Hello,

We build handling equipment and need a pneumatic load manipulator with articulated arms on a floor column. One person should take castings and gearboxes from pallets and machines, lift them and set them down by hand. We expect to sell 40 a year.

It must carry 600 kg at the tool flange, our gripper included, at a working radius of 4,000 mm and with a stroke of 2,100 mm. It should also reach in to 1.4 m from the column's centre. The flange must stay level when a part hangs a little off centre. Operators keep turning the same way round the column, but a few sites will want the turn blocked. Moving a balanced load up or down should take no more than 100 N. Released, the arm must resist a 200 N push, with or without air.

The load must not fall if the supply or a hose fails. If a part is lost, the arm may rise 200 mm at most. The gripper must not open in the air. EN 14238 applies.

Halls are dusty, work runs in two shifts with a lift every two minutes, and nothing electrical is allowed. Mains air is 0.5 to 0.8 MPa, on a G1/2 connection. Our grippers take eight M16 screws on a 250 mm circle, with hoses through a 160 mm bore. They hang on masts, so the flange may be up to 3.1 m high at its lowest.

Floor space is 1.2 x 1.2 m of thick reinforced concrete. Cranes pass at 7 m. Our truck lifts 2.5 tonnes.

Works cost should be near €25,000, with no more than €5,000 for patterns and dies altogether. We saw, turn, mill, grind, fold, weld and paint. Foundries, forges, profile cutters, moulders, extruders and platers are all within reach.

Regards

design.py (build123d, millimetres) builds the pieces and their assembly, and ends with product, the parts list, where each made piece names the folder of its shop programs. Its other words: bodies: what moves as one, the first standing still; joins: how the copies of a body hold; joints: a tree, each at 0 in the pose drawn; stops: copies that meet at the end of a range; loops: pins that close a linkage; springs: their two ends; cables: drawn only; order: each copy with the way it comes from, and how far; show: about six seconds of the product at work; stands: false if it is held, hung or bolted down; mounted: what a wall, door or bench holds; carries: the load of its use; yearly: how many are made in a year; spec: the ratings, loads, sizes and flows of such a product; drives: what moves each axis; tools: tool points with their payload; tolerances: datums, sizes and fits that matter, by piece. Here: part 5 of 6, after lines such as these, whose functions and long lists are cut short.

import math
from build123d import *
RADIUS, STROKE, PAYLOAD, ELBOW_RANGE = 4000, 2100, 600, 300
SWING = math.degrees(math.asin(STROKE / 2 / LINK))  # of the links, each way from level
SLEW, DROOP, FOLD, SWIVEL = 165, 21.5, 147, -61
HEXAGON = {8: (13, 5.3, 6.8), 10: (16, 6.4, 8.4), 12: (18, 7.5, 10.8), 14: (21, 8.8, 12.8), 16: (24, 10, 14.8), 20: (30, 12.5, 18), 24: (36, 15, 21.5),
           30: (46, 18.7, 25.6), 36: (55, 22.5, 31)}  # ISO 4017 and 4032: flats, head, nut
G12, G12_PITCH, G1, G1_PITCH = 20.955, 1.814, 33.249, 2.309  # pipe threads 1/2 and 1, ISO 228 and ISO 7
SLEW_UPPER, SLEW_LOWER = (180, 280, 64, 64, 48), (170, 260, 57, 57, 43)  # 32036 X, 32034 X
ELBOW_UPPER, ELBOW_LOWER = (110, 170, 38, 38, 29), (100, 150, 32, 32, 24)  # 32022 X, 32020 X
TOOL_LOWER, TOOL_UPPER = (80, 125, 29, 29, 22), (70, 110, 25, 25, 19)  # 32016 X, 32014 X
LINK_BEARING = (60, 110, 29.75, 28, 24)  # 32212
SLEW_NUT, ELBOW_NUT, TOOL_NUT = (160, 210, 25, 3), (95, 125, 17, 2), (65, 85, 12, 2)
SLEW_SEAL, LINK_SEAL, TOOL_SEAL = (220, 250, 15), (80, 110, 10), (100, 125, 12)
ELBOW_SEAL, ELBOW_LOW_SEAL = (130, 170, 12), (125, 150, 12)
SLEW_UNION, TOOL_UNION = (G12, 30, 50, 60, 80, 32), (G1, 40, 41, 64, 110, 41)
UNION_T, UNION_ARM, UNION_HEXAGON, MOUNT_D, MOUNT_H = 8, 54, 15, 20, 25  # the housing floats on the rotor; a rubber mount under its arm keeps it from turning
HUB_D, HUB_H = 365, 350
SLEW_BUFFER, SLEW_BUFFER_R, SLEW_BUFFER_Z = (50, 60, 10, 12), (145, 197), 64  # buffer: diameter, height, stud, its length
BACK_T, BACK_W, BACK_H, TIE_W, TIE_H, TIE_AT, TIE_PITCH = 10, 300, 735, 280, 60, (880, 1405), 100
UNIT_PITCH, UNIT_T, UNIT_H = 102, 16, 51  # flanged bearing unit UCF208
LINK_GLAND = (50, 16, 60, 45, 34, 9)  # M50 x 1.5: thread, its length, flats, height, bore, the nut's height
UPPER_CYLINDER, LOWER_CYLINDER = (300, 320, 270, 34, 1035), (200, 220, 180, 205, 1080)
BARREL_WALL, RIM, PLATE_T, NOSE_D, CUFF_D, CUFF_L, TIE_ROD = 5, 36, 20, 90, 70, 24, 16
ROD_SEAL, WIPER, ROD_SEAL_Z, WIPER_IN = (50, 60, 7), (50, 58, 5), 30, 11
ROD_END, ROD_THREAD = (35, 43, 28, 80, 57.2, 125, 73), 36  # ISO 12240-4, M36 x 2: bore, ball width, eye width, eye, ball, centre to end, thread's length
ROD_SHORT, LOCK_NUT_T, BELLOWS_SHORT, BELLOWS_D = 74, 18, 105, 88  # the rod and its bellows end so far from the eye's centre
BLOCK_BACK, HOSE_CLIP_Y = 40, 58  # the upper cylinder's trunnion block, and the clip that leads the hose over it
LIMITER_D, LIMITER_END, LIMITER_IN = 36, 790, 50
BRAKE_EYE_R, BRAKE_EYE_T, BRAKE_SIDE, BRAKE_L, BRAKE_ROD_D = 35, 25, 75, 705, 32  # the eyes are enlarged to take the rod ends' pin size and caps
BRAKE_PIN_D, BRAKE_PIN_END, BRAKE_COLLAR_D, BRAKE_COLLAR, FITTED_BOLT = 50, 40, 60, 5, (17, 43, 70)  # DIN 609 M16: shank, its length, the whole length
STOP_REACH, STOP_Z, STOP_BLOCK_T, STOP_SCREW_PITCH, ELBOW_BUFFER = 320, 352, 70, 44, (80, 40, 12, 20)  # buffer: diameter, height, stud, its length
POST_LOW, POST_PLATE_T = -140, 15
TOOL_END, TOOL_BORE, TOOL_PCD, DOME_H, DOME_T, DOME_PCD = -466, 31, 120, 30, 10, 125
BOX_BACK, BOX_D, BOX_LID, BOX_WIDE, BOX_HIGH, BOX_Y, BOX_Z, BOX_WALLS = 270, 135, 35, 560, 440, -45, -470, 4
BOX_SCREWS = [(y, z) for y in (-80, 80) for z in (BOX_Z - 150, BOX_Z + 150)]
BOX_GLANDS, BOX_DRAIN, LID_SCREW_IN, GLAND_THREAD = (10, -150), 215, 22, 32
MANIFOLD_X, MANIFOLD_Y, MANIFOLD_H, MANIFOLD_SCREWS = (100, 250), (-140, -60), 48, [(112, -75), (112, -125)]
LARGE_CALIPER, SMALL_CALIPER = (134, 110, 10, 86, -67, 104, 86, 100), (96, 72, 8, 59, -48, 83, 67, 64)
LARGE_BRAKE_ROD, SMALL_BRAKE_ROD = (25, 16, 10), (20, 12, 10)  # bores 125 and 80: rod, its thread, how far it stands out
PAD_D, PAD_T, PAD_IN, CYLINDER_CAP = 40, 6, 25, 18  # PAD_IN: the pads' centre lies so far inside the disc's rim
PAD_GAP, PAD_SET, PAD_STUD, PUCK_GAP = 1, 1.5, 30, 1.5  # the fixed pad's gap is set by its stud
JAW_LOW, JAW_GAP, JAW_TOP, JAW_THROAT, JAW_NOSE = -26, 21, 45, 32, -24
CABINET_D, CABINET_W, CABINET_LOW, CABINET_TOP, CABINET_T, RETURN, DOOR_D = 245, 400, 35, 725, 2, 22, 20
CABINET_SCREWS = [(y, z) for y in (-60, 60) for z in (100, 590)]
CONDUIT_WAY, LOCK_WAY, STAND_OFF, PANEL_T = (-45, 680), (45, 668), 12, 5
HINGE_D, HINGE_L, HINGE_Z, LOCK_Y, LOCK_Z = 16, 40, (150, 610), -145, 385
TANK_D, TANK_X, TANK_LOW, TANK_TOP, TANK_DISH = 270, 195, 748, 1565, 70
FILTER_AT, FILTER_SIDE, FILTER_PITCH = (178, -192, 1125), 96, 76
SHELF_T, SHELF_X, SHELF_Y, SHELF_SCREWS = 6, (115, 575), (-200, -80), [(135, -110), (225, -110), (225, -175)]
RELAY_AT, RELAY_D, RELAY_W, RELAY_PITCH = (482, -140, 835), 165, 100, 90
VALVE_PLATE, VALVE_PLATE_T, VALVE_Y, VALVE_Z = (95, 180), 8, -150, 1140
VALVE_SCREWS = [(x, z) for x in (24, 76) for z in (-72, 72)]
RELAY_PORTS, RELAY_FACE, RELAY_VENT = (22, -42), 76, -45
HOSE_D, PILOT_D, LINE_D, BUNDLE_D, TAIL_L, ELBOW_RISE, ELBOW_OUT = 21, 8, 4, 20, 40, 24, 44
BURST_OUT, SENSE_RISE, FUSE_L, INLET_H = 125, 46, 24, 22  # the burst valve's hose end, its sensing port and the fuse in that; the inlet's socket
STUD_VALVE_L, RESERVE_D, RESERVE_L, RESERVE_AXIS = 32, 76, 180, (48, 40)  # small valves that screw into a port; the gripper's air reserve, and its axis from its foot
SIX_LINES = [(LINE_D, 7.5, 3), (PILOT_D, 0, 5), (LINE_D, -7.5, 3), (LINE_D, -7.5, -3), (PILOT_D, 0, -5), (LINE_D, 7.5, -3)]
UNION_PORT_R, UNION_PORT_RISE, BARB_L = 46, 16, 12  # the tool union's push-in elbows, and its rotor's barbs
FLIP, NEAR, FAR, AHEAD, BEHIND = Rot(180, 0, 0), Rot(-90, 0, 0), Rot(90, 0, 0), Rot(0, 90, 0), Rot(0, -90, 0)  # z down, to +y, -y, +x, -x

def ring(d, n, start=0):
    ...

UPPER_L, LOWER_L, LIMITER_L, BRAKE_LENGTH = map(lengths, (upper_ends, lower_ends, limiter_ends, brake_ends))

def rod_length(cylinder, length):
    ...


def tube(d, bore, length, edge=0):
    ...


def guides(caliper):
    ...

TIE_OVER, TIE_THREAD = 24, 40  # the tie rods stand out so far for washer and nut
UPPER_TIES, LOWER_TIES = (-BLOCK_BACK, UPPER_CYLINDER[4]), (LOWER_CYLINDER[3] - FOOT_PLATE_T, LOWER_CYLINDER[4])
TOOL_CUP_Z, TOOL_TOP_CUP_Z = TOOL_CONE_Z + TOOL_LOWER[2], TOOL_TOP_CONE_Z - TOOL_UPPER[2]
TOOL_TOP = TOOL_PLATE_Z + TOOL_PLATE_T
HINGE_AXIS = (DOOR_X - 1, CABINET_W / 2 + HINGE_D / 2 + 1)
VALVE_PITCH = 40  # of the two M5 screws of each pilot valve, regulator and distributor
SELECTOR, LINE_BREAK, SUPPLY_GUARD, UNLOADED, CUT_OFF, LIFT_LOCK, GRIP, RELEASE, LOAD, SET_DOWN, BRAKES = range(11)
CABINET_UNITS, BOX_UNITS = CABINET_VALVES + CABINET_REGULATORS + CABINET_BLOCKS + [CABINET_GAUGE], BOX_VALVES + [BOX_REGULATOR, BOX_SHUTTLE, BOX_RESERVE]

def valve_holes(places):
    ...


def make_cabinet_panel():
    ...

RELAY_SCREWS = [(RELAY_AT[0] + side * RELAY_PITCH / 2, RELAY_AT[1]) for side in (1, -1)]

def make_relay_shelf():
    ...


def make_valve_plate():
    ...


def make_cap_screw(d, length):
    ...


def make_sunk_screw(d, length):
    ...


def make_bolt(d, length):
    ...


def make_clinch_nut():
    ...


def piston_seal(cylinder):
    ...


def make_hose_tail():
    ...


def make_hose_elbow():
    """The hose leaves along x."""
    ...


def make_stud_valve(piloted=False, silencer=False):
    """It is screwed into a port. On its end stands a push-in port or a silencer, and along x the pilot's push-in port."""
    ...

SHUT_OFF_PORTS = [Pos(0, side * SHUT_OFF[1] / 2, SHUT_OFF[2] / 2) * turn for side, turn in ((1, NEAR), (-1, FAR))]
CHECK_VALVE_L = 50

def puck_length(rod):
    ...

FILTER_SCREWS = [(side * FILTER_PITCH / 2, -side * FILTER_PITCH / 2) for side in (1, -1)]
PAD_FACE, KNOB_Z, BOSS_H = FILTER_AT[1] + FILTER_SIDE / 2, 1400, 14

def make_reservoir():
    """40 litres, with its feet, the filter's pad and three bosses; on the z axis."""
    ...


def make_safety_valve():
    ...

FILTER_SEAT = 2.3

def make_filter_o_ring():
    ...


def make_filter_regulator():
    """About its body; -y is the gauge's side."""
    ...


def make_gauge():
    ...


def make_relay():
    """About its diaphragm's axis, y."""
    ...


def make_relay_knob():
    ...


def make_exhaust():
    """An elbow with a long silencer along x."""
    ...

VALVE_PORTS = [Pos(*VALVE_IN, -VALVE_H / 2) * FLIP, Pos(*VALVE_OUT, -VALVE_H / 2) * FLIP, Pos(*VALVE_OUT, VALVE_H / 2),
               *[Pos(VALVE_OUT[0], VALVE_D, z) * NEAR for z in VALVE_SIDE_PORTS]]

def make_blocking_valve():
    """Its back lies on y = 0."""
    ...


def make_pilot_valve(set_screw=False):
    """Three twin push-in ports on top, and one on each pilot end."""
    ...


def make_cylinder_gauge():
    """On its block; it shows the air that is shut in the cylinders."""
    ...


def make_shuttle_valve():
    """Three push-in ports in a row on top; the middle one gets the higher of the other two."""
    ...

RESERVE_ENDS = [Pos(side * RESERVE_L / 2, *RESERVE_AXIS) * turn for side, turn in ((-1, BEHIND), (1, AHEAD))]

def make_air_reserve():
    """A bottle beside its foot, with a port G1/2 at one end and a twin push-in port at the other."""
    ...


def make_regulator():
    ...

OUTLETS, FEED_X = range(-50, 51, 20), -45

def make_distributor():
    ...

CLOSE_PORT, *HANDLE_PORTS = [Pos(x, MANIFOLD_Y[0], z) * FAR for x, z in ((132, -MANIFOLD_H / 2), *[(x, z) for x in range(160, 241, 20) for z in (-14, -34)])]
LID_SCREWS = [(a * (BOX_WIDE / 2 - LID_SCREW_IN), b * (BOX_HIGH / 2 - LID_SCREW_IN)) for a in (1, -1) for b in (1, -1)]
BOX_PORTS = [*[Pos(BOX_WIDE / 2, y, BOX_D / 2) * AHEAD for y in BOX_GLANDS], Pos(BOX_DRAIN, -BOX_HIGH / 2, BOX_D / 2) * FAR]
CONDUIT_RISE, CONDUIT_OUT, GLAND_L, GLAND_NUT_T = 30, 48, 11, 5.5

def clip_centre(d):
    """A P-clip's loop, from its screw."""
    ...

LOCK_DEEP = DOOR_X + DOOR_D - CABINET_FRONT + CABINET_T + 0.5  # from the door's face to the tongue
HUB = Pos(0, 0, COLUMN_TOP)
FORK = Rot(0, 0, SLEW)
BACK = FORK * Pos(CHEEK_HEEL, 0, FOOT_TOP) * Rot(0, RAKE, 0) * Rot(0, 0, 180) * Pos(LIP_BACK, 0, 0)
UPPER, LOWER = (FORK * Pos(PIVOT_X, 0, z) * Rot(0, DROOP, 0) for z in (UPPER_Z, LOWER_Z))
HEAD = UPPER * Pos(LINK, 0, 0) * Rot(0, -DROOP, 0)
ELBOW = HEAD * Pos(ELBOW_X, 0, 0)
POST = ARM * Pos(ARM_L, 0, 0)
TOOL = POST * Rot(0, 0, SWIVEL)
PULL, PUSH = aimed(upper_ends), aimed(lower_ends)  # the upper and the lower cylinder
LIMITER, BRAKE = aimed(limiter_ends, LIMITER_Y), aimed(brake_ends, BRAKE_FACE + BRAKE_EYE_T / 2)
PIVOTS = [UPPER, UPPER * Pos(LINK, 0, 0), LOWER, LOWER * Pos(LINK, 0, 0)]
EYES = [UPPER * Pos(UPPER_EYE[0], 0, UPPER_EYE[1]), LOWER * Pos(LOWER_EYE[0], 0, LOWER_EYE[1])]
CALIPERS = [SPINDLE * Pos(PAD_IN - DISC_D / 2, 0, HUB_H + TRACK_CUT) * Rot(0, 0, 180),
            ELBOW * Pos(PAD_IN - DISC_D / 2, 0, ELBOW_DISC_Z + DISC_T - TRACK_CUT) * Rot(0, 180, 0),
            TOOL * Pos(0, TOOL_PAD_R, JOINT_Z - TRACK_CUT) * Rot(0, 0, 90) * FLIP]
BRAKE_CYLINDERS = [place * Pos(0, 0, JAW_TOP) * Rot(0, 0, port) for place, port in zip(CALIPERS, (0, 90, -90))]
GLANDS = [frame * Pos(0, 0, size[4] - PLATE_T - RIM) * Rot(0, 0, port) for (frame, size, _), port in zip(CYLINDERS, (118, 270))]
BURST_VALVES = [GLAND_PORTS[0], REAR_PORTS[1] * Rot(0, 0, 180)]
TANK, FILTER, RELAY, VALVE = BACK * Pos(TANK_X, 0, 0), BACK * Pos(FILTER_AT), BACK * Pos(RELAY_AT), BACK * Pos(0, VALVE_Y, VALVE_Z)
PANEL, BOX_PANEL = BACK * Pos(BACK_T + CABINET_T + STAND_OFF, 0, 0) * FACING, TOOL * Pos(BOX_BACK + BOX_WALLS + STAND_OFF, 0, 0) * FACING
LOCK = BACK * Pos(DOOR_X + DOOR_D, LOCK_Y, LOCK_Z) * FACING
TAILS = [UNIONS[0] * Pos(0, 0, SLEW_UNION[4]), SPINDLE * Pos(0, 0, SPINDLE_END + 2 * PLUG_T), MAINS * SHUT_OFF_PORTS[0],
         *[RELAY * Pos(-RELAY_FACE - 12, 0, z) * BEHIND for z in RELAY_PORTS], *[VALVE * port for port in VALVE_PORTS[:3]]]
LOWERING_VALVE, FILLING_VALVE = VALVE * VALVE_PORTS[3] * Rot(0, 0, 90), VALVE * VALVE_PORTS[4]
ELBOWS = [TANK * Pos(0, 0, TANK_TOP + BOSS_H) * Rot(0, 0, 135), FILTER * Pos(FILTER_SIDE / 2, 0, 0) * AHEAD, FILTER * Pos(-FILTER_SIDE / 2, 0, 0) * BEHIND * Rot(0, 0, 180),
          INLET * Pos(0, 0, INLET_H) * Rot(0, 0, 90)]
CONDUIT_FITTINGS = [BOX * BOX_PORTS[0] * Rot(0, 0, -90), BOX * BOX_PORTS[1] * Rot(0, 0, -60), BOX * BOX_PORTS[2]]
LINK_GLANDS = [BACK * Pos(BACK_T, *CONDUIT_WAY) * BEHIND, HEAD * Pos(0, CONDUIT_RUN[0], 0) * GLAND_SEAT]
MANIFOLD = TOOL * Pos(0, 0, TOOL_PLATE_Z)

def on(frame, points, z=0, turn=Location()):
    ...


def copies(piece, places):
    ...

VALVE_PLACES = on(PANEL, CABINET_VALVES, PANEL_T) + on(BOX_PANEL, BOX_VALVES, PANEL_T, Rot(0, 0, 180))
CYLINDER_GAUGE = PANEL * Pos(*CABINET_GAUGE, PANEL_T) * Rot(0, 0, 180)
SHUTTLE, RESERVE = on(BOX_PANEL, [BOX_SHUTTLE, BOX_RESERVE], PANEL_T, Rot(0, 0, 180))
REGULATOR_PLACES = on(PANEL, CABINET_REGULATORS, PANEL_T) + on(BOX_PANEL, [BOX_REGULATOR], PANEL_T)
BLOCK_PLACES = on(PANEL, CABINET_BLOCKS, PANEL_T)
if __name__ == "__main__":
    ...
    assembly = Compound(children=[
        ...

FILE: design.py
        LOCK * Pos(0, 0, -LOCK_DEEP - 4) * FLIP * make_cap_screw(6, 12),  # Lock screw-1
        PANEL * make_cabinet_panel(),  # Cabinet panel-1
        *copies(make_cap_screw(10, 30), on(PANEL, CABINET_SCREWS, PANEL_T)),  # Cabinet screw
        *copies(tube(20, 10.5, STAND_OFF), on(PANEL, CABINET_SCREWS, -STAND_OFF) + on(BOX_PANEL, BOX_SCREWS, -STAND_OFF)),  # Panel spacer
        *copies(make_pilot_valve(), [VALVE_PLACES[k] for k in (LINE_BREAK, CUT_OFF, LIFT_LOCK, RELEASE, LOAD, SET_DOWN, BRAKES)]),  # Pilot valve
        VALVE_PLACES[SELECTOR] * make_pilot_valve(),  # Memory valve-1
        VALVE_PLACES[GRIP] * make_pilot_valve(),  # Gripper valve-1
        *copies(make_pilot_valve(set_screw=True), [VALVE_PLACES[k] for k in (SUPPLY_GUARD, UNLOADED)]),  # Sequence valve
        CYLINDER_GAUGE * make_cylinder_gauge(),  # Cylinder gauge-1
        SHUTTLE * make_shuttle_valve(),  # Shuttle valve-1
        RESERVE * make_air_reserve(),  # Air reserve-1
        RESERVE * RESERVE_ENDS[0] * make_stud_valve(),  # Reserve check valve-1
        *copies(make_regulator(), REGULATOR_PLACES[:2]),  # Balance regulator
        REGULATOR_PLACES[2] * make_regulator(),  # Gripper regulator-1
        *copies(make_distributor(), BLOCK_PLACES),  # Distributor
        *copies(make_cap_screw(5, 35), on(PANEL, valve_holes(CABINET_UNITS), PANEL_T + 30) + on(BOX_PANEL, valve_holes(BOX_UNITS), PANEL_T + 30)),  # Valve screw
        TANK * make_reservoir(),  # Reservoir-1
        *copies(make_bolt(12, 25), [BACK * Pos(0, side * TIE_PITCH / 2, z) * BEHIND for z in TIE_AT for side in (1, -1)]),  # Reservoir bolt
        TANK * Pos(TANK_D / 2 + BOSS_H, 0, KNOB_Z) * AHEAD * make_safety_valve(),  # Safety valve-1
        FILTER * make_filter_regulator(),  # Filter regulator-1
        FILTER * Pos(0, (FILTER_SIDE - FILTER_SEAT) / 2, 0) * NEAR * make_filter_o_ring(),  # Filter O-ring-1
        *copies(make_cap_screw(8, 100), on(FILTER * FAR, FILTER_SCREWS, FILTER_SIDE / 2 - 5)),  # Filter screw
        FILTER * Pos(0, -FILTER_SIDE / 2, 0) * FAR * make_gauge(),  # Gauge-1
        BACK * Pos(0, 0, CABINET_TOP) * make_relay_shelf(),  # Relay shelf-1
        *copies(make_cap_screw(6, 16), on(BACK, SHELF_SCREWS, CABINET_TOP + SHELF_T)),  # Shelf screw
        *copies(make_clinch_nut(), on(BACK, SHELF_SCREWS, CABINET_TOP - CABINET_T, FLIP)),  # Shelf nut
        RELAY * make_relay(),  # Relay valve-1
        RELAY * Pos(12, 0, RELAY_D / 2 + 12) * make_relay_knob(),  # Relay knob-1
        *copies(make_sunk_screw(6, 16), on(BACK, RELAY_SCREWS, CABINET_TOP, FLIP)),  # Relay screw
        RELAY * Pos(RELAY_FACE + 12, 0, RELAY_VENT) * AHEAD * Rot(0, 0, 180) * make_exhaust(),  # Exhaust silencer-1
        VALVE * FAR * make_valve_plate(),  # Valve plate-1
        VALVE * make_blocking_valve(),  # Blocking valve-1
        LOWERING_VALVE * make_stud_valve(piloted=True, silencer=True),  # Lowering valve-1
        FILLING_VALVE * make_stud_valve(),  # Filling valve-1
        *copies(make_cap_screw(8, 20), on(VALVE * FAR, VALVE_SCREWS, VALVE_PLATE_T)),  # Blocking valve screw
        *copies(make_hose_tail(), TAILS),  # Hose tail
        *copies(make_hose_elbow(), ELBOWS),  # Hose elbow
    ])


# ======== The product
def of(text):
    """'Hub, Link cup 3-4, Pin cap 2' names Hub-1, Link cup-3, Link cup-4 and Pin cap-2."""
    names = []
    for item in " ".join(text.split()).split(", "):
        name, _, numbers = item.rpartition(" ") if item[-1].isdigit() else (item, "", "1")
        first, _, last = numbers.partition("-")
        names += [f"{name}-{k}" for k in range(int(first), int(last or first) + 1)]
    return names


def point(place, *xyz):
    return [round(v, 4) for v in (place * Pos(xyz or (0, 0, 0))).position]


def way(place, xyz):
    return [round(v, 7) for v in ((place * Pos(xyz)).position - place.position).normalized()]


WORLD, X, Y, Z, NX, NY, NZ = Location(), (1, 0, 0), (0, 1, 0), (0, 0, 1), (-1, 0, 0), (0, -1, 0), (0, 0, -1)
S355, S235, DC01, QT, ALU, SHAFTING = "structural steel S355", "mild steel S235", "steel DC01", "alloy steel 42CrMo4", "aluminium 6061-T6", "hardened shaft steel"
ORANGE, DARK, LIGHT, ZINC, GROUND, BLACK = "#e8622d paint", "#343b40 paint", "#c9cdcc paint", "zinc steel", "ground steel", "black plastic"


def made(names, material, finish):
    return {name: {"folder": name.lower().replace(" ", "_"), "material": material, "finish": finish} for name in " ".join(names.split()).split(", ")}


def standard(sizes):
    return {name: {"bought": size, "finish": ZINC} for size, names in sizes.items() for name in names.split(", ")}


def unit(what, material, finish, grams, *threads):
    return {"bought": what, "material": material, "finish": finish, "grams": grams, **({"threads": list(threads)} if threads else {})}


def male(d, pitch, start, end):
    return {"male": True, "d": d, "pitch": pitch, "from": [0, 0, start], "to": [0, 0, end]}


def tapped(d, pitch, depth, *mouths):
    return [{"male": False, "d": d, "pitch": pitch, "from": point(p), "to": point(p, 0, 0, -depth)} for p in mouths]


def ports(depth, *mouths):
    return tapped(G12, G12_PITCH, depth, *mouths)


def taper_bearing(name, number, size, cup, cone):
    what = f"taper roller bearing {number}, {size[0]} x {size[1]} x {size[2]}"
    return {f"{name} cup": unit(what, "bearing steel 100Cr6", GROUND, cup), f"{name} cone": unit(what, "bearing steel 100Cr6", GROUND, cone)}


def seal(kind, size, grams):
    return unit(f"{kind} {size[0]} x {size[1]} x {size[2]}, NBR", "rubber NBR", "black rubber", grams)


def ring_nut(number, size, grams):
    return unit(f"slotted lock nut {number}, M{size[0]} x {size[3]}", "steel", "blackened steel", grams, *tapped(size[0], size[3], size[2], Pos(0, 0, size[2])))


def buffer(kind, size, pitch, joules, grams):
    return unit(f"{kind} buffer {size[0]} x {size[1]}, stud M{size[2]} x {size[3]}, {joules} J", "TPU", "#d8452a plastic", grams, male(size[2], pitch, 0, -size[3]))


def union(name, what, size, grams, *tapped_ports):
    thread, _, out, *_ = size
    return {f"{name} union housing": unit(what, "aluminium", "aluminium", grams, *ports(16, *tapped_ports)),
            f"{name} union rotor": unit(what, "stainless steel", "stainless steel", grams // 2, male(thread, G12_PITCH if thread == G12 else G1_PITCH, -out, -out - 12))}


def brake_cylinder(name, bore, kn, rod, pitch, grams, rod_grams):
    what, (_, thread, out), long = f"spring brake cylinder {bore} x 10, {kn} kN by spring, released by air from 0.45 MPa", rod, puck_length(rod)
    return {f"{name} brake cylinder": unit(what, "aluminium", "aluminium", grams),
            f"{name} brake piston": unit(what, "stainless steel", "stainless steel", rod_grams, *tapped(thread, pitch, 18, Pos(0, 0, -out) * FLIP)),
            f"{name} brake puck": unit(f"brake puck 40 x {long}, steel backed, stud M{thread} x 14", "steel", "dark grey paint", 200, male(thread, pitch, -long, -long - 14))}


STUD = male(G12, G12_PITCH, 0, -12)  # R1/2, set with thread sealant; its taper of 1 in 16 is drawn parallel
ROD_END_NAME, UNIT_NAME = "forged rod end M36 x 2, male, right-hand, bore 35, 200 kN", "flanged bearing unit UCF208, shaft 40, bolts 102 apart"
LIFT_BRAKE_NAME = ("hydraulic locking cylinder 63/32 x 350 with eyes 35, closed circuit; spring-closed stop valve, opened by air from 0.25 MPa; "
                   "overspeed valves both ways at 80 mm/s; relief at 50 kN")
HINGE_NAME, LOCK_NAME = "lift-off hinge 16 x 80", "quarter-turn lock with wing knob, M22"
BOX_NAME, RELAY_NAME = "enclosure 560 x 440 x 170, IP65", "precision air relay G1/2, 1 to 1, with feedback port, pilot restrictor and bias knob"
FILTER_PAD = Pos(FILTER_AT[0] - TANK_X, PAD_FACE, FILTER_AT[2]) * FAR

PIECES = {
    **made("Base plate, Long gusset, Short gusset, Column tube, Column backing, Column head, Column flange, Valve pad", S355, DARK),
    **made("Column hatch", S235, DARK),
    **made("""Hub, Hub flange, Hub cap, Fork foot, Back plate, Back tie, Front tie, Stop finger, Levelling lug, Draw lug, Levelling plate, Near anchor cap, Far anchor cap,
           Cross tube, Upper link root, Upper link tube, Tube end, Yoke plate, Upper ear, Limiter pin, Brake pin, Lower link tube, Link saddle, Lower ear, Brake block, Brake arm, Brake stud,
           Limiter eye, Limiter collar, Stop sleeve, Limiter bracket, Limiter anchorage, Limiter keeper, Head plate, Head wall, Head web, Elbow housing, Bridge plate,
           Bridge bar, Arm boss, Boss lid, Tail plate, Arm saddle, Arm beam, Drop post, Post plate, Neck tube, Neck flange, Swivel housing, Tool plate, Tool rib,
           Tool flange, Relay shelf, Valve plate, Slew striker, Upper link backing, Lower link backing, Arm backing, Ear doubler, Stop block""", S355, ORANGE),
    **made("Near cheek, Far cheek, Box carrier, Gland bracket", S235, ORANGE),
    **made("Slew spindle, Elbow spindle, Tool spindle", QT, ORANGE),
    **made("Fork pin, Head pin, Eye pin, Upper shaft, Lower shaft, Bearing spacer, Seal sleeve", QT, GROUND),
    **made("""Slew brake disc, Elbow brake disc, Tool brake disc, Hub cover, Spindle plug, Caliper hanger, Pin cap, Eye cap, Eye spacer, Trunnion spacer, Swivel block,
           Cylinder foot plate, Cylinder foot ear, Driver sleeve, Upper tie rod, Lower tie rod, Cabinet panel, Box panel, Caliper yoke, Caliper abutment, Caliper ledge, Guard web,
           Stop dog""", S355, ZINC),
    **made("Cone sleeve", S355, GROUND), **made("Bridge shim", DC01, ZINC), **made("Caliper spring", "stainless steel 304", "stainless steel"),
    **made("""Trunnion block, Upper rear head, Upper gland, Upper front plate, Upper piston, Lower rear head, Lower gland, Lower front plate, Lower piston,
           Slew caliper body, Small caliper body, Swivel dome""", ALU, "aluminium"),
    **made("Upper barrel, Lower barrel", "aluminium 6063-T6", "aluminium"),
    **made("Upper piston rod, Lower piston rod", SHAFTING, "chrome"),
    **made("Casing, Cabinet shell, Cabinet roof, Cabinet floor, Cabinet door", DC01, LIGHT),
    **made("Caliper guard", S235, ZINC),

    **standard({
        "ISO4762 M5x35": "Valve screw", "ISO4762 M6x10": "Hinge screw, Clip screw with thread lock", "ISO4762 M6x12": "Boss lid screw, Lock screw, Hatch screw",
        "ISO4762 M6x16": "Union screw, Shelf screw", "ISO4762 M6x30": "Casing screw", "ISO4762 M6x40": "Dome screw", "ISO4762 M6x60": "Shut-off screw", "ISO4762 M8x65": "Small cylinder screw",
        "ISO4762 M8x20": "Hub cover screw, Plug screw, Blocking valve screw", "ISO4762 M8x25": "Manifold screw", "ISO4762 M8x35": "Box lid screw",
        "ISO4762 M8x40": "Box panel screw", "ISO4762 M10x90": "Slew cylinder screw", "ISO4762 M8x100": "Filter screw", "ISO4762 M10x30": "Cabinet screw",
        "ISO10642 M12x55": "Hub cap screw", "ISO4762 M12x45": "Swivel housing screw", "ISO4762 M16x45": "Stop block screw",
        "ISO4762 M16x35": "Tool plate screw with thread lock, Keeper screw", "ISO4762 M16x65": "Boss screw, Draw screw", "ISO4762 M20x55": "Piston screw", "ISO4762 M20x70": "Foot screw",
        "ISO4017 M10x20": "Guard bolt", "ISO4017 M10x16": "Carrier bolt", "ISO4017 M10x80": "Driver bolt", "ISO4017 M12x25": "Reservoir bolt",
        "ISO4017 M12x30": "Hanger bolt, Anchor cap bolt with thread lock", "ISO4017 M16x50": "Parked stop bolt, Stop dog bolt", "ISO4017 M14x50": "Bearing unit bolt",
        "ISO4017 M16x30": "Bridge bolt with thread lock", "ISO4017 M16x55": "Clamp bolt",
        "ISO4017 M16x60": "Levelling screw", "ISO4017 M20x60": "Jacking screw", "ISO4017 M20x110": "Flange bolt", "ISO10642 M6x16": "Relay screw", "ISO10642 M12x25": "Eye cap screw",
        "ISO4026 M8x8": "Bearing unit set screw", "ISO4026 M8x16": "Collar set screw", "ISO4026 M10x25": "Foot ear set screw", "ISO7040 M8": "Box panel nut",
        "ISO4032 M14": "Bearing unit nut", "ISO4032 M16": "Levelling nut, Tie rod nut, Clamp nut, Parked stop nut", "ISO4035 M16": "Pad lock nut",
        "ISO4032 M20": "Flange nut, Jacking nut", "ISO4032 M24": "Anchor nut", "ISO7089 M16": "Tie rod washer", "ISO7089 M20": "Flange washer",
        "ISO7089 M24": "Anchor washer", "CLINCH M6": "Casing nut, Shelf nut, Hinge nut"}),
    **standard({"ROD M24x85": "Anchor stud"}),  # bonded anchors, 210 deep in the foundation; drawn only above the floor
    "Pin cap screw": unit("countersunk socket screw M16 x 40, 10.9", "steel", ZINC, 75, male(16, 2, -9, -40)),
    "Brake arm bolt": unit("fitted bolt DIN 609, M16 x 70, 10.9", "steel", ZINC, 150, male(16, 2, -FITTED_BOLT[1], -FITTED_BOLT[2])),
    "Pivot shim": unit("shim rings DIN 988, 60 x 75, 0.1 to 2 thick, as a pack of 2", "steel", "bright steel", 25),
    "Caliper guide screw": unit("shoulder screw ISO 7379, 16 x 80, M12", "steel", "blackened steel", 175, male(12, 1.75, 0, -18)),
    "Clamp washer": unit("large washer ISO 7093 for M16", "steel", ZINC, 41),
    "Bearing unit washer": unit("large washer ISO 7093 for M14", "steel", ZINC, 32),
    "Anchor cap washer": unit("heavy washer DIN 6340 for M12", "steel", ZINC, 33), "Piston washer": unit("heavy washer DIN 7349 for M20", "steel", ZINC, 74),
    "Panel spacer": unit("spacer sleeve 20 x 10.5 x 12", "steel", ZINC, 21),
    "Rod end nut": unit("thin nut ISO 8675, M36 x 2", "steel", ZINC, 220, *tapped(ROD_THREAD, 2, LOCK_NUT_T, Pos(0, 0, LOCK_NUT_T))),
    "Limiter rod": unit("threaded rod M36 x 3, 8.8, 740 long", "steel", "blackened steel", 5250, male(LIMITER_D, 3, 0, LIMITER_IN - LIMITER_END)),
    "Limiter nut": unit("hexagon nut ISO 8673, M36 x 3", "steel", ZINC, 390, *tapped(LIMITER_D, 3, HEXAGON[36][2], Pos(0, 0, HEXAGON[36][2]))),
    "Limiter buffer": unit("hollow polyurethane buffer 60 x 44.5 x 25", "TPU", "#d8452a plastic", 38),
    "Stop buffer": buffer("polyurethane", ELBOW_BUFFER, 1.75, 400, 360), "Slew buffer": buffer("cellular polyurethane", SLEW_BUFFER, 1.5, 200, 120),
    "Union mount": unit("rubber mount 20 x 25 with steel ends, M6 stud and socket", "steel", "black rubber", 22, male(6, 1, 0, -10), *tapped(6, 1, 10, Pos(0, 0, MOUNT_H))),
    **taper_bearing("Slew upper", "32036 X", SLEW_UPPER, 4400, 10100), **taper_bearing("Slew lower", "32034 X", SLEW_LOWER, 3300, 7200),
    **taper_bearing("Elbow upper", "32022 X", ELBOW_UPPER, 950, 2100), **taper_bearing("Elbow lower", "32020 X", ELBOW_LOWER, 600, 1300),
    **taper_bearing("Tool lower", "32016 X", TOOL_LOWER, 420, 880), **taper_bearing("Tool upper", "32014 X", TOOL_UPPER, 280, 560),
    **taper_bearing("Link", "32212", LINK_BEARING, 380, 770),
    "Slew ring nut": ring_nut("KM 32", SLEW_NUT, 2600), "Elbow ring nut": ring_nut("KM 19", ELBOW_NUT, 650), "Tool ring nut": ring_nut("KM 13", TOOL_NUT, 200),
    **{f"{name} tab washer": unit(f"tab washer MB {number}", "steel", "bright steel", grams) for name, number, grams in (("Slew", 32, 160), ("Elbow", 19, 55), ("Tool", 13, 25))},
    "Slew seal": seal("shaft seal", SLEW_SEAL, 260), "Link seal": seal("shaft seal", LINK_SEAL, 70), "Tool seal": seal("shaft seal", TOOL_SEAL, 80),
    "Elbow upper seal": seal("shaft seal", ELBOW_SEAL, 170), "Elbow lower seal": seal("shaft seal", ELBOW_LOW_SEAL, 100),
    "Upper piston seal": seal("low-friction piston cup seal", piston_seal(UPPER_CYLINDER), 95), "Lower piston seal": seal("low-friction piston cup seal", piston_seal(LOWER_CYLINDER), 62),
    "Rod seal": seal("rod seal", ROD_SEAL, 6), "Rod wiper": seal("wiper", WIPER, 4),
    "Upper O-ring": {"bought": "ORING 290x5"}, "Lower O-ring": {"bought": "ORING 190x5"}, "Rod O-ring": {"bought": "ORING 50x3"}, "Filter O-ring": {"bought": "ORING 18x3"},
    "Upper guide band": {**unit("PTFE guide band 20 x 1.5 for bore 300", "PTFE", "brown plastic", 70), "flexible": True},
    "Lower guide band": {**unit("PTFE guide band 20 x 1.5 for bore 200", "PTFE", "brown plastic", 47), "flexible": True},
    "Rod bush": unit("wrapped bush 50 x 55 x 40, PTFE lined", "steel", "bronze", 125),
    "Trunnion bush": unit("wrapped bush 40 x 44 x 40, PTFE lined", "steel", "bronze", 80),
    "Limiter bush": unit("wrapped bush 50 x 55 x 40, PTFE lined", "steel", "bronze", 125),
    "Upper bellows": unit("rod bellows 50 / 70, 88 across, stroke 500, with band and breathers", "rubber CR", "black rubber", 650),
    "Lower bellows": unit("rod bellows 50 / 70, 88 across, stroke 250, with band and breathers", "rubber CR", "black rubber", 220),
    "Rod clip": unit("worm-drive hose clip 40-60", "stainless steel", "stainless steel", 24),
    "Rod end body": unit(ROD_END_NAME, "steel", ZINC, 1240, male(ROD_THREAD, 2, -ROD_END[5], ROD_END[6] - ROD_END[5])), "Rod end ball": unit(ROD_END_NAME, "bearing steel", "chrome", 400),
    "Bearing unit housing": unit(UNIT_NAME, "cast iron", "black paint", 1620),
    "Bearing unit ring": unit(UNIT_NAME, "bearing steel 100Cr6", "bright steel", 280, *tapped(8, 1.25, 6, Pos(26, 0, UNIT_H - 8) * AHEAD)),
    "Lift brake body": unit(LIFT_BRAKE_NAME, "steel", "nickel", 11000), "Lift brake rod": unit(LIFT_BRAKE_NAME, "steel", "chrome", 4700),
    **brake_cylinder("Slew", 125, 4.5, LARGE_BRAKE_ROD, 2, 3600, 130), **brake_cylinder("Small", 80, 1.9, SMALL_BRAKE_ROD, 1.75, 1250, 85),
    "Brake pad": unit("brake pad 40, steel backed, stud M16 x 30", "steel", "dark grey paint", 90, male(16, 2, -PAD_T, -PAD_T - PAD_STUD)),
    **union("Slew", "rotary air union G1/2, with torque arm, 1 MPa", SLEW_UNION, 600, Pos(0, 0, SLEW_UNION[4])),
    **union("Tool", "rotary air union, six passages, two for tube 8 and four for tube 4, with push-in elbows, barbs on its rotor G1 and torque arm, 1 MPa", TOOL_UNION, 1000),
    "Air inlet": unit("socket G1/2 to R1/2 with hose barb", "brass", "nickel", 120, STUD, *ports(16, Pos(0, 0, INLET_H))),
    "Shut-off valve": unit("lockable shut-off and exhaust valve G1/2, with silencer", "aluminium", "aluminium", 480, *ports(16, *SHUT_OFF_PORTS)),
    "Burst valve": unit("hose-burst valve on a swivel elbow R1/2, hose 13, adjustable 1 to 10 l/s, with sensing port M5", "brass", "nickel", 420, STUD,
                        *tapped(5, 0.8, 7, Pos(0, 0, SENSE_RISE))),
    "Sensing fuse": unit("excess-flow valve M5 to tube 4, shuts tight at 8 Nl/min outward", "brass", "nickel", 16, male(5, 0.8, 0, -5)),
    "Sensing plug": unit("screw plug M5 with seal", "brass", "nickel", 3, male(5, 0.8, 0, -5)),
    "Lowering valve": unit("air-piloted 2/2 poppet valve R1/2, spring closed, with exhaust throttle and silencer", "brass", "nickel", 170, STUD),
    "Gripper check valve": unit("pilot-operated non-return valve R1/2 to push-in", "brass", "nickel", 140, STUD),
    "Filling valve": unit("non-return valve, tube 4 to R1/2, opens at 0.1 MPa", "brass", "nickel", 120, STUD),
    "Reserve check valve": unit("non-return valve, tube 4 to R1/2, opens at 0.02 MPa", "brass", "nickel", 120, STUD),
    "Air reserve": unit("air reservoir 0.7 l, 1.6 MPa, with foot", "stainless steel", "stainless steel", 750, *ports(16, RESERVE_ENDS[0])),
    "Hose tail": unit("hose fitting R1/2, hose 13", "brass", "nickel", 95, STUD), "Hose elbow": unit("elbow hose fitting R1/2, hose 13", "brass", "nickel", 150, STUD),
    "Vent silencer": unit("sintered silencer R1/2", "brass", "bronze", 60, STUD), "Exhaust silencer": unit("exhaust throttle with silencer R1/2, on an elbow", "aluminium", "aluminium", 220, STUD),
    "Non-return valve": unit("non-return valve G1/2 to R1/2", "brass", "nickel", 220, STUD, *ports(16, Pos(0, 0, CHECK_VALVE_L))),
    "Reservoir": unit("air receiver 40 l, 1.1 MPa, certified, with brackets", "steel", ORANGE, 24000,
                      *ports(16, Pos(0, 0, TANK_TOP + BOSS_H), Pos(TANK_D / 2 + BOSS_H, 0, KNOB_Z) * AHEAD), *tapped(8, 1.25, 12, *on(FILTER_PAD, FILTER_SCREWS)),
                      *tapped(12, 1.75, 26, *[Pos(BACK_T - TANK_X, side * TIE_PITCH / 2, z) * BEHIND for z in TIE_AT for side in (1, -1)])),
    "Safety valve": unit("safety valve R1/2, 1 MPa, with relief knob", "brass", BLACK, 260, STUD),
    "Filter regulator": unit("filter regulator G1/2, 40 um, 0.05 to 0.85 MPa", "aluminium", BLACK, 2300,
                             *ports(16, *[turn * Pos(0, 0, FILTER_SIDE / 2) for turn in (AHEAD, BEHIND, FAR)])),
    "Gauge": unit("pressure gauge 0 to 1 MPa, back entry R1/2", "steel", "white plastic", 280, STUD),
    "Relay valve": unit(RELAY_NAME, "aluminium", "aluminium", 3200,
                        *ports(16, *[Pos(-RELAY_FACE - 12, 0, z) * BEHIND for z in RELAY_PORTS], Pos(RELAY_FACE + 12, 0, RELAY_VENT) * AHEAD),
                        *tapped(6, 1, 14, *[Pos(x - RELAY_AT[0], 0, CABINET_TOP + SHELF_T - RELAY_AT[2]) * FLIP for x, _ in RELAY_SCREWS])),
    "Relay knob": unit(RELAY_NAME, "ABS", BLACK, 60),
    "Blocking valve": unit("pilot-operated blocking valve G1/2, four outlets", "aluminium", "aluminium", 1700, *ports(14, *VALVE_PORTS),
                           *tapped(8, 1.25, 15, *[Pos(x, 0, z) * FAR for x, z in VALVE_SCREWS])),
    "Pilot valve": unit("air-piloted 3/2 valve G1/8, spring return, from 0.15 MPa, with manual override", "aluminium", "aluminium", 280),
    "Memory valve": unit("3/2 memory valve G1/8, air-piloted at both ends, with detent", "aluminium", "aluminium", 280),
    "Gripper valve": unit("5/2 memory valve G1/8, air-piloted at both ends, with detent and exhaust silencers", "aluminium", "aluminium", 300),
    "Shuttle valve": unit("shuttle valve, tube 4", "aluminium", "aluminium", 150),
    "Sequence valve": unit("3/2 pressure sequence valve G1/8, two opposed pilots, set to 0.01 to 0.6 MPa", "aluminium", "aluminium", 320),
    "Cylinder gauge": unit("pressure gauge 0 to 1 MPa, on a block with push-in port", "aluminium", "aluminium", 220),
    "Balance regulator": unit("precision regulator G1/4, 0 to 0.8 MPa", "aluminium", BLACK, 380),
    "Gripper regulator": unit("non-relieving regulator G1/4, 0 to 0.8 MPa", "aluminium", BLACK, 300),
    "Distributor": unit("air distributor block, six push-in outlets", "aluminium", "aluminium", 260),
    "Tool manifold": unit("air manifold block, two conduit sockets, one port G1/2 and sixteen push-in ports", "aluminium", "black paint", 1300,
                          *tapped(8, 1.25, 18, *on(WORLD, MANIFOLD_SCREWS)), *ports(14, CLOSE_PORT)),
    "Control box": unit(BOX_NAME, "PC", "#cfd3d3 plastic", 3200, *tapped(8, 1.25, 22, *on(WORLD, LID_SCREWS, BOX_D)), *tapped(GLAND_THREAD, 1.5, BOX_WALLS, *BOX_PORTS)),
    "Control box lid": unit(BOX_NAME, "PC", "#cfd3d3 plastic", 1600),
    "Conduit elbow": unit("conduit elbow M32 x 1.5", "PA6", BLACK, 60, male(GLAND_THREAD, 1.5, 0, -GLAND_L)),
    "Conduit gland": unit("conduit gland M32 x 1.5", "PA6", BLACK, 40, male(GLAND_THREAD, 1.5, 0, -GLAND_L)),
    "Conduit nut": unit("lock nut M32 x 1.5", "brass", "nickel", 14, *tapped(GLAND_THREAD, 1.5, GLAND_NUT_T, Pos(0, 0, GLAND_NUT_T))),
    "Hose grommet": unit("grommet 21 for a hole of 27", "rubber EPDM", "black rubber", 3), "Pilot grommet": unit("grommet 8 for a hole of 14", "rubber EPDM", "black rubber", 1),
    "Line grommet": unit("grommet 4 for a hole of 10", "rubber EPDM", "black rubber", 1), "Hose clip": unit("P-clip 21, steel, rubber lined", "steel", ZINC, 40),
    "Conduit clip": unit("P-clip 40, steel, rubber lined", "steel", ZINC, 70),
    "Link gland": unit("conduit gland M50 x 1.5 for conduit 40", "PA6", BLACK, 90, male(LINK_GLAND[0], 1.5, 0, -LINK_GLAND[1])),
    "Link gland nut": unit("lock nut M50 x 1.5", "brass", "nickel", 60, *tapped(LINK_GLAND[0], 1.5, LINK_GLAND[5], Pos(0, 0, LINK_GLAND[5]))),
    "Hinge pin half": unit(HINGE_NAME, "steel", LIGHT, 80), "Hinge socket half": unit(HINGE_NAME, "steel", LIGHT, 60),
    "Lock housing": unit(LOCK_NAME, "zinc", "chrome", 60, male(22, 1.5, 0, 0.2 - LOCK_DEEP)), "Lock nut": unit(LOCK_NAME, "steel", ZINC, 8, *tapped(22, 1.5, 4, Pos(0, 0, 4))),
    "Lock knob": unit(LOCK_NAME, "zinc", "#c9cdcc plastic", 120, *tapped(6, 1, 14, Pos(0, 0, -LOCK_DEEP) * FLIP)), "Lock tongue": unit(LOCK_NAME, "steel", ZINC, 30),
}
for name, size, length, ties in (("Upper", UPPER_CYLINDER, UPPER_L, UPPER_TIES), ("Lower", LOWER_CYLINDER, LOWER_L, LOWER_TIES)):
    long = ties[1] - ties[0] + 2 * TIE_OVER
    PIECES[f"{name} tie rod"]["threads"] = [male(TIE_ROD, 2, 0, TIE_THREAD), male(TIE_ROD, 2, long, long - TIE_THREAD)]
    PIECES[f"{name} piston rod"]["threads"] = tapped(20, 2.5, 42, FLIP) + tapped(ROD_THREAD, 2, 56, Pos(0, 0, rod_length(size, length)))

BODIES = {
    "column": of("Base plate"),
    "fork": of("""Slew spindle, Slew upper cone, Slew lower cone, Slew tab washer, Slew ring nut, Spindle plug, Plug screw 1-4, Slew union rotor, Fork foot, Foot screw 1-12,
        Near cheek, Far cheek, Back plate, Back tie 1-2, Front tie, Stop finger, Slew striker, Slew buffer 1-4, Stop dog, Stop dog bolt 1-2,
        Levelling lug 1-4, Levelling screw 1-4, Levelling nut 1-4, Levelling plate 1-2,
        Clamp washer 1-2, Clamp bolt 1-2, Clamp nut 1-2, Draw lug 1-2, Draw screw 1-2, Near anchor cap, Far anchor cap, Anchor cap washer 1-4, Anchor cap bolt with thread lock 1-4, Upper shaft,
        Trunnion spacer 1-2, Bearing unit housing 1-2, Bearing unit washer 1-8, Bearing unit bolt 1-8, Bearing unit nut 1-8, Link cone 1-2, Link cone 5-6, Bearing spacer 1-2, Bearing spacer 5-6,
        Pivot shim 1-2, Pivot shim 5-6, Cone sleeve 1, Cone sleeve 3, Fork pin 1-2, Pin cap 1-4, Pin cap screw 1-4, Limiter bracket, Limiter anchorage, Limiter keeper, Keeper screw 1-4,
        Caliper hanger, Caliper yoke, Caliper abutment 1-2, Caliper guide screw 1-2, Caliper spring 1-2, Hanger bolt 1-2, Cabinet shell, Cabinet roof, Cabinet floor, Hinge pin half 1-2, Hinge screw 1-4, Hinge nut 1-4,
        Hose grommet, Pilot grommet 1-4, Line grommet 1-4, Link gland 1, Link gland nut 1, Cabinet panel, Cabinet screw 1-4, Panel spacer 1-4,
        Pilot valve 1-3, Memory valve, Sequence valve 1-2, Cylinder gauge, Balance regulator 1-2, Distributor 1-3, Valve screw 1-24,
        Reservoir, Reservoir bolt 1-4, Safety valve, Filter regulator, Filter O-ring, Filter screw 1-2, Gauge, Relay shelf, Shelf screw 1-3, Shelf nut 1-3, Relay valve, Relay knob, Relay screw 1-2, Exhaust silencer, Valve plate,
        Blocking valve, Lowering valve, Filling valve, Blocking valve screw 1-4, Hose tail 2, Hose tail 4-8, Hose elbow 1-3"""),
    "upper link": of("""Upper link tube, Upper link root, Upper link backing, Ear doubler, Cross tube 1-2, Tube end 1-2, Yoke plate 1-4, Upper ear 1-2, Limiter pin, Brake pin, Link cup 1-4, Link seal 1-4, Rod end ball 1,
        Eye spacer 1-2, Eye pin 1, Eye cap 1-2, Eye cap 5-6, Eye cap screw 1-2, Eye cap screw 5-6"""),
    "lower link": of("""Lower link tube, Cross tube 3-4, Link saddle 1-2, Lower link backing 1-2, Lower ear 1-2, Brake block, Brake arm, Brake stud, Brake arm bolt 1-2, Conduit clip 1-3, Clip screw with thread lock 1-3,
        Link cup 5-8, Link seal 5-8, Rod end ball 2, Eye spacer 3-4, Eye pin 2, Eye cap 3-4, Eye cap 7, Eye cap screw 3-4, Eye cap screw 7"""),
    "head": of("""Head plate 1-2, Head wall, Head web 1-2, Elbow housing, Elbow upper cup, Elbow lower cup, Elbow upper seal, Elbow lower seal, Casing, Casing nut 1-4,
        Casing screw 1-4, Bridge plate 1-2, Bridge bar, Bridge bolt with thread lock 1-4, Link cone 3-4, Link cone 7-8, Bearing spacer 3-4, Bearing spacer 7-8, Head pin 1-2, Pin cap 5-8,
        Pin cap screw 5-8, Cone sleeve 2, Cone sleeve 4, Bridge shim 1-2, Stop block, Stop block screw 1-2, Stop buffer 1-2, Caliper ledge 1, Caliper guide screw 3-4, Caliper spring 3-4,
        Pivot shim 3-4, Pivot shim 7-8, Gland bracket, Link gland 2, Link gland nut 2"""),
    "outer arm": of("""Elbow spindle, Elbow upper cone, Elbow lower cone, Seal sleeve, Elbow tab washer, Elbow ring nut, Elbow brake disc, Boss screw 1-8,
        Arm boss, Boss lid, Boss lid screw 1-4, Tail plate, Driver sleeve, Driver bolt, Arm saddle, Arm backing, Arm beam, Drop post, Post plate,
        Neck tube, Neck flange, Tool brake disc, Swivel housing, Swivel housing screw 1-8, Tool upper cup, Tool lower cup, Tool seal, Swivel dome, Dome screw 1-4,
        Tool union housing, Union mount 2, Union screw 2"""),
    "tool": of("""Tool spindle, Tool upper cone, Tool lower cone, Tool tab washer, Tool ring nut, Tool union rotor, Tool plate, Tool plate screw with thread lock 1-6, Tool rib 1-4, Tool flange, Tool manifold,
        Manifold screw 1-2, Caliper guard, Guard web, Guard bolt 1-4, Box carrier, Carrier bolt 1-3, Control box, Control box lid, Box lid screw 1-4, Box panel, Box panel screw 1-4,
        Box panel nut 1-4, Panel spacer 5-8, Pilot valve 4-7, Gripper valve, Gripper regulator, Shuttle valve, Air reserve, Reserve check valve, Gripper check valve, Valve screw 25-40,
        Conduit elbow 1-2, Conduit gland, Conduit nut 1-3, Caliper ledge 2, Caliper guide screw 5-6, Caliper spring 5-6"""),
    "upper cylinder": of("""Upper barrel, Trunnion block, Trunnion bush 1-2, Upper rear head, Upper gland, Upper front plate, Upper tie rod 1-4, Upper O-ring 1-2,
        Tie rod washer 1-8, Tie rod nut 1-8, Rod bush 1, Rod seal 1, Rod wiper 1, Vent silencer 1, Burst valve 1, Sensing fuse, Hose clip 1, Clip screw with thread lock 4"""),
    "upper piston": of("Upper piston, Upper piston seal, Upper guide band, Upper piston rod, Rod O-ring 1, Piston washer 1, Piston screw 1, Upper bellows, Rod clip 1, Rod end nut 1, Rod end body 1"),
    "lower cylinder": of("""Lower barrel, Cylinder foot plate, Cylinder foot ear 1-2, Foot ear set screw 1-2, Lower shaft, Bearing unit ring 1-2, Bearing unit set screw 1-2,
        Lower rear head, Lower gland, Lower front plate, Lower tie rod 1-4, Lower O-ring 1-2, Tie rod washer 9-16, Tie rod nut 9-16, Rod bush 2, Rod seal 2, Rod wiper 2,
        Vent silencer 2, Burst valve 2, Sensing plug"""),
    "lower piston": of("Lower piston, Lower piston seal, Lower guide band, Lower piston rod, Rod O-ring 2, Piston washer 2, Piston screw 2, Lower bellows, Rod clip 2, Rod end nut 2, Rod end body 2"),
    "limiter block": of("Swivel block"),
    "limiter rod": of("Limiter rod, Limiter eye, Limiter bush, Limiter nut 1-3, Limiter collar, Collar set screw, Limiter buffer 1-3, Stop sleeve"),
    "lift brake": of("Lift brake body"),
    "lift brake rod": of("Lift brake rod"),
    "slew caliper": of("Slew caliper body, Slew brake cylinder, Slew cylinder screw 1-4, Brake pad 1, Pad lock nut 1"),
    "elbow caliper": of("Small caliper body 1, Small brake cylinder 1, Small cylinder screw 1-4, Brake pad 2, Pad lock nut 2"),
    "tool caliper": of("Small caliper body 2, Small brake cylinder 2, Small cylinder screw 5-8, Brake pad 3, Pad lock nut 3"),
    "slew pad": of("Slew brake piston, Slew brake puck"),
    "elbow pad": of("Small brake piston 1, Small brake puck 1"),
    "tool pad": of("Small brake piston 2, Small brake puck 2"),
    "door": of("Cabinet door, Hinge socket half 1-2, Lock housing, Lock nut"),
    "door lock": of("Lock knob, Lock tongue, Lock screw"),
}


def joined(how, pairs):
    """Each copy of the first list to each of the second, or one to one where both are as long."""
    found = []
    for first, second in ((of(a), of(b)) for a, b in pairs):
        found += [[a, b, how] for a, b in (zip(first, second) if len(first) == len(second) else ((a, b) for a in first for b in second))]
    return found


# Screws that go into metal, and plain nuts, are set with medium thread lock; the control box's lid screws get none, as it cracks PC.
JOINS = [
    # MAG fillet welds, bevel welds at the ends of the lugs, and single-bevel butt welds on backing rings between tubes; TIG on the cabinet
    *joined("weld", [
        ("Column tube", "Base plate, Column backing, Column head, Long gusset 1-4, Short gusset 1-4, Valve pad"), ("Column head", "Column flange"),
        ("Base plate", "Long gusset 1-4, Short gusset 1-4"), ("Hub", "Hub flange"),
        ("Fork foot", "Near cheek, Far cheek, Front tie, Stop finger, Slew striker"), ("Near cheek", "Back plate, Back tie 1-2, Front tie, Limiter bracket, Valve plate, Levelling lug 1, Levelling lug 3, Draw lug 1"),
        ("Far cheek", "Back plate, Back tie 1-2, Front tie, Levelling lug 2, Levelling lug 4, Draw lug 2"), ("Limiter anchorage", "Limiter bracket, Near cheek"),
        ("Upper link root", "Upper link tube, Tube end 1, Limiter pin, Brake pin"), ("Upper link tube", "Upper link backing, Tube end 2, Ear doubler"), ("Ear doubler", "Upper ear 1-2"),
        ("Tube end 1", "Yoke plate 1-2"), ("Tube end 2", "Yoke plate 3-4"),
        ("Cross tube 1", "Yoke plate 1-2"), ("Cross tube 2", "Yoke plate 3-4"), ("Lower link tube", "Lower link backing 1-2, Link saddle 1-2, Lower ear 1-2, Brake block"), ("Link saddle 1-2", "Cross tube 3-4"),
        ("Cylinder foot plate", "Cylinder foot ear 1-2"), ("Head wall", "Head plate 1-2, Head web 1-2, Gland bracket"), ("Elbow housing", "Head web 1-2"), ("Bridge bar", "Bridge plate 1-2, Caliper ledge 1"),
        ("Brake arm", "Brake stud"), ("Caliper hanger", "Caliper yoke, Caliper abutment 1-2"), ("Caliper yoke", "Caliper abutment 1-2"),
        ("Caliper guard", "Guard web, Caliper ledge 2"), ("Guard web", "Caliper ledge 2"),
        ("Arm boss", "Arm saddle, Tail plate"), ("Arm beam", "Arm backing, Arm saddle, Drop post"), ("Post plate", "Drop post, Neck tube"), ("Neck tube", "Neck flange"),
        ("Tool plate", "Tool rib 1-4"), ("Tool flange", "Tool rib 1-4"), ("Cabinet shell", "Cabinet roof, Cabinet floor"), ("Cabinet door", "Hinge socket half 1-2")]),
    *joined("press", [
        ("Hub", "Slew upper cup, Slew lower cup"), ("Hub cap", "Slew seal"), ("Slew spindle", "Slew upper cone, Slew lower cone"),
        ("Elbow housing", "Elbow upper cup, Elbow lower cup, Elbow upper seal, Elbow lower seal"), ("Elbow spindle", "Elbow upper cone, Elbow lower cone"),
        ("Swivel housing", "Tool upper cup, Tool lower cup, Tool seal"), ("Tool spindle", "Tool lower cone, Tool upper cone"),
        *[(f"Cross tube {k}", f"Link cup {2 * k - 1}-{2 * k}, Link seal {2 * k - 1}-{2 * k}") for k in (1, 2, 3, 4)],
        ("Trunnion block", "Trunnion bush 1-2"), ("Limiter eye", "Limiter bush"), ("Upper gland, Lower gland", "Rod bush 1-2"), ("Casing", "Casing nut 1-4"),
        ("Cabinet roof", "Shelf nut 1-3"), ("Cabinet shell", "Hinge nut 1-4"), ("Limiter collar", "Limiter buffer 1"), ("Stop sleeve", "Limiter buffer 2-3"),
        ("Upper piston, Lower piston", "Upper piston seal, Lower piston seal"), ("Upper piston, Lower piston", "Rod O-ring 1-2"),  # each sits tight in its groove
        ("Upper bellows, Lower bellows", "Upper piston rod, Lower piston rod")]),
    *joined("clamp", [("Rod clip 1-2", "Upper bellows, Lower bellows")]),
]


def joint(name, kind, base, moves, place, axis, **more):
    return {"name": name, "type": kind, "on": base, "moves": moves, "at": point(place), "axis": way(place, axis), **more}


LIFT_RANGE, ELBOW_ENDS = [DROOP - SWING, DROOP + SWING], [-ELBOW_RANGE / 2 - FOLD, ELBOW_RANGE / 2 - FOLD]
BRAKED, CALIPER_BASES, BRAKE_TRAVEL = ("slew", "elbow", "tool"), ("fork", "head", "tool"), PAD_GAP + PUCK_GAP
JOINTS = [
    joint("slew", "hinge", "column", "fork", HUB * Pos(0, 0, HUB_H), Z),
    # The air in the cylinders carries the weight. The lift brake locks the arm in oil, against 7.3 kN or more at the tool: more than the 5.9 kN of a lost load
    joint("lift", "hinge", "fork", "upper link", UPPER, NY, range=LIFT_RANGE, holds_by=of("Lift brake body, Lift brake rod")),
    joint("lower link pivot", "hinge", "fork", "lower link", LOWER, NY),
    joint("head pivot", "hinge", "upper link", "head", HEAD, NY),
    joint("elbow", "hinge", "head", "outer arm", ELBOW, Z, range=ELBOW_ENDS),
    joint("tool swivel", "hinge", "outer arm", "tool", POST * Pos(0, 0, TOOL_CUP_Z), Z),
    joint("upper trunnion", "hinge", "fork", "upper cylinder", PULL, NY),
    joint("upper stroke", "slide", "upper cylinder", "upper piston", GLANDS[0], Z),
    joint("lower trunnion", "hinge", "fork", "lower cylinder", PUSH, NY),
    joint("lower stroke", "slide", "lower cylinder", "lower piston", GLANDS[1], Z),
    joint("limiter pivot", "hinge", "fork", "limiter block", LIMITER * Pos(0, 0, LIMITER_L[1]), NY),
    joint("limiter stroke", "slide", "limiter block", "limiter rod", LIMITER * Pos(0, 0, LIMITER_L[1]), NZ),
    joint("lift brake pivot", "hinge", "upper link", "lift brake", BRAKE, NY),
    joint("lift brake stroke", "slide", "lift brake", "lift brake rod", BRAKE * Pos(0, 0, BRAKE_L), Z),
    *[joint(f"{name} float", "slide", base, f"{name} caliper", place * Pos(*guides(size)[0], JAW_GAP), Z, range=[0, PAD_GAP])
      for name, base, place, size in zip(BRAKED, CALIPER_BASES, CALIPERS, (LARGE_CALIPER, SMALL_CALIPER, SMALL_CALIPER))],
    # Drawn released, with air on. Their springs hold 230 N or more at the tool on slew and elbow, and 340 N m on the swivel, at a friction of 0.4
    *[joint(f"{name} brake", "slide", f"{name} caliper", f"{name} pad", place * Pos(0, 0, JAW_TOP), NZ, range=[0, BRAKE_TRAVEL], after={f"{name} float": PAD_GAP}, holds_by=of(pair_))
      for name, place, pair_ in zip(BRAKED, CALIPERS, ("Slew brake piston, Slew brake cylinder", "Small brake piston 1, Small brake cylinder 1", "Small brake piston 2, Small brake cylinder 2"))],
    joint("door lock", "hinge", "door", "door lock", LOCK, Z, holds_by=of("Lock knob, Lock housing")),  # a quarter turn; its stops lie inside the bought lock
    joint("door", "hinge", "fork", "door", BACK * Pos(*HINGE_AXIS, HINGE_Z[0]), Z, range=[0, 170], after={"door lock": 90}, holds_by="hand"),
]
LOOPS = [{"between": list(bodies), "at": point(place), "axis": way(FORK, Y)} for *bodies, place in (
    ("lower link", "head", PIVOTS[3]), ("upper piston", "upper link", EYES[0]), ("lower piston", "lower link", EYES[1]),
    ("limiter rod", "upper link", LIMITER), ("lift brake rod", "lower link", BRAKE * Pos(0, 0, BRAKE_LENGTH[1])))]
STOPS = [{"joint": name, "at": end, "between": of(copies_)} for name, end, copies_ in (
    ("lift", LIFT_RANGE[0], "Limiter buffer 1, Swivel block"), ("lift", LIFT_RANGE[1], "Limiter buffer 2, Swivel block"),
    ("elbow", ELBOW_ENDS[1], "Stop buffer 1, Arm beam"), ("elbow", ELBOW_ENDS[0], "Stop buffer 2, Arm beam"),
    ("slew float", 0, "Slew caliper body, Caliper guide screw 1"), ("elbow float", 0, "Small caliper body 1, Caliper guide screw 3"), ("tool float", 0, "Small caliper body 2, Caliper guide screw 5"),
    ("slew float", PAD_GAP, "Brake pad 1, Slew brake disc"), ("elbow float", PAD_GAP, "Brake pad 2, Elbow brake disc"), ("tool float", PAD_GAP, "Brake pad 3, Tool brake disc"),
    ("slew brake", BRAKE_TRAVEL, "Slew brake puck, Slew brake disc"), ("elbow brake", BRAKE_TRAVEL, "Small brake puck 1, Elbow brake disc"),
    ("tool brake", BRAKE_TRAVEL, "Small brake puck 2, Tool brake disc"))]


# ---- Hoses
def via(body, place, xyz, heading):
    return [body, point(place, *xyz), way(place, heading)]


def hose(d, *through):
    return {"d": d, "finish": "black rubber", "through": list(through)}


def tail(body, k, heading=Z):
    return via(body, TAILS[k], (0, 0, TAIL_L), heading)


def elbow(body, k, heading=X):
    return via(body, ELBOWS[k], (ELBOW_OUT, 0, ELBOW_RISE), heading)


def burst(k, heading=NX):
    return via(("upper cylinder", "lower cylinder")[k], BURST_VALVES[k], (BURST_OUT, 0, ELBOW_RISE), heading)


def pull(xyz, heading):
    return via("upper cylinder", PULL, xyz, heading)


def port(k, heading=X):
    width, _, _, height = (SMALL_CALIPER if k else LARGE_CALIPER)[:4]
    return via(f"{BRAKED[k]} caliper", BRAKE_CYLINDERS[k], (width / 2 + 16, 0, height - CYLINDER_CAP / 2), heading)


def back(xyz, heading):
    return via("fork", BACK, xyz, heading)


def box(xyz, heading):
    return via("tool", TOOL, xyz, heading)


def line(d, start, *rest):
    """A tube from port to port; the ports point outward. A plain point between them lies in the frame of the first port's body, or of the fork's back if that is the upper cylinder, and the tube runs smoothly through it."""
    *between, (body, end, out) = rest
    frame = {"fork": BACK, "upper cylinder": BACK, "head": HEAD, "tool": TOOL}[start[0]]
    through = [start, *[p if isinstance(p, list) else [start[0], point(frame, *p), None] for p in between], [body, end, [-v for v in out]]]
    for before, here, after in zip(through, through[1:], through[2:]):
        a, b, c = (Vector(p[1]) for p in (before, here, after))
        here[2] = here[2] or [round(v, 7) for v in ((b - a).normalized() + (c - b).normalized()).normalized()]
    return hose(d, *through)


def valve(k, port_, twin=0):
    """Port 0 is the common one: air on pilot 1 joins it to port 1, air on pilot -1 or the spring joins it to port -1. A port with no line is the exhaust."""
    return via("fork" if k < GRIP else "tool", VALVE_PLACES[k], (5 * twin, 24 * port_, 46), Z)


def pilot(k, end, twin=0):
    return via("fork" if k < GRIP else "tool", VALVE_PLACES[k], (5 * twin, 58 * end, 15), (0, end, 0))


def regulator(k, end):
    return via("fork" if k < 2 else "tool", REGULATOR_PLACES[k], (0, end * (VALVE_PITCH / 2 + 22), 15), (0, end, 0))


def shuttle(port_):
    return via("tool", SHUTTLE, (0, 24 * port_, 46), Z)


def reserve(twin):
    return via("tool", RESERVE * RESERVE_ENDS[1], (5 * twin, 0, 12), Z)


def stud_valve(body, place, piloted=False):
    return via(body, place, (22, 0, STUD_VALVE_L - 10), X) if piloted else via(body, place, (0, 0, STUD_VALVE_L + 10), Z)


def inlet(k, heading=Z):
    return via("fork", BLOCK_PLACES[k], (FEED_X, 0, 60), heading)


def outlet(k, j):
    return via("fork", BLOCK_PLACES[k], (OUTLETS[j], -27, 15), NY)


def roof(place):
    """Up through a grommet."""
    return [back((*place, CABINET_TOP + z), Z) for z in (-8, 6)]

def conduit(j):
    return via("fork", LINK_GLANDS[0], (*ring(22, 7)[j], -LINK_GLAND[1]), NZ)


def fitting(k, x=0, y=0):
    return via("tool", CONDUIT_FITTINGS[k], (x, y, -GLAND_L), NZ)


def swivel(j):
    """One of the six lines, where it enters the control box."""
    return fitting(0, *SIX_LINES[j][1:])


def handle(j):
    return fitting(2, *ring(16, 10)[j])


def rotor(j):
    """One of the six lines, from its barb on the union's rotor down the spindle."""
    return [box((*SIX_LINES[j][1:], z), NZ) for z in (TOOL_END - 12 - BARB_L, TOOL_TOP)]


def manifold(place):
    return via("tool", MANIFOLD * place, (0, 0, 10), Z)


def bow(*points):
    return [via("lower link", LOWER, xyz, heading) for xyz, heading in points]


HOSE_RUN = (-UPPER_CYLINDER[1] / 2 - clip_centre(HOSE_D)[1], HOSE_CLIP_Y + clip_centre(HOSE_D)[0])
SENSE_RUN, BUNDLE_END = (HOSE_RUN[0], HOSE_RUN[1] + HOSE_D), POST_LOW - 20
LOAD_LINE, FEED_LINE, NO_LOAD_LINE, UNLOADED_LINE, BRAKE_LINE, LOWER_LINE, ELBOW_LINE = range(7)
HANDLE_FEED, CLOSE, OPEN, GRIP_BUTTON, RELEASE_BUTTONS, FEELER, GRIPPED, EMPTY, LEVER, LOWER_BUTTON = range(10)
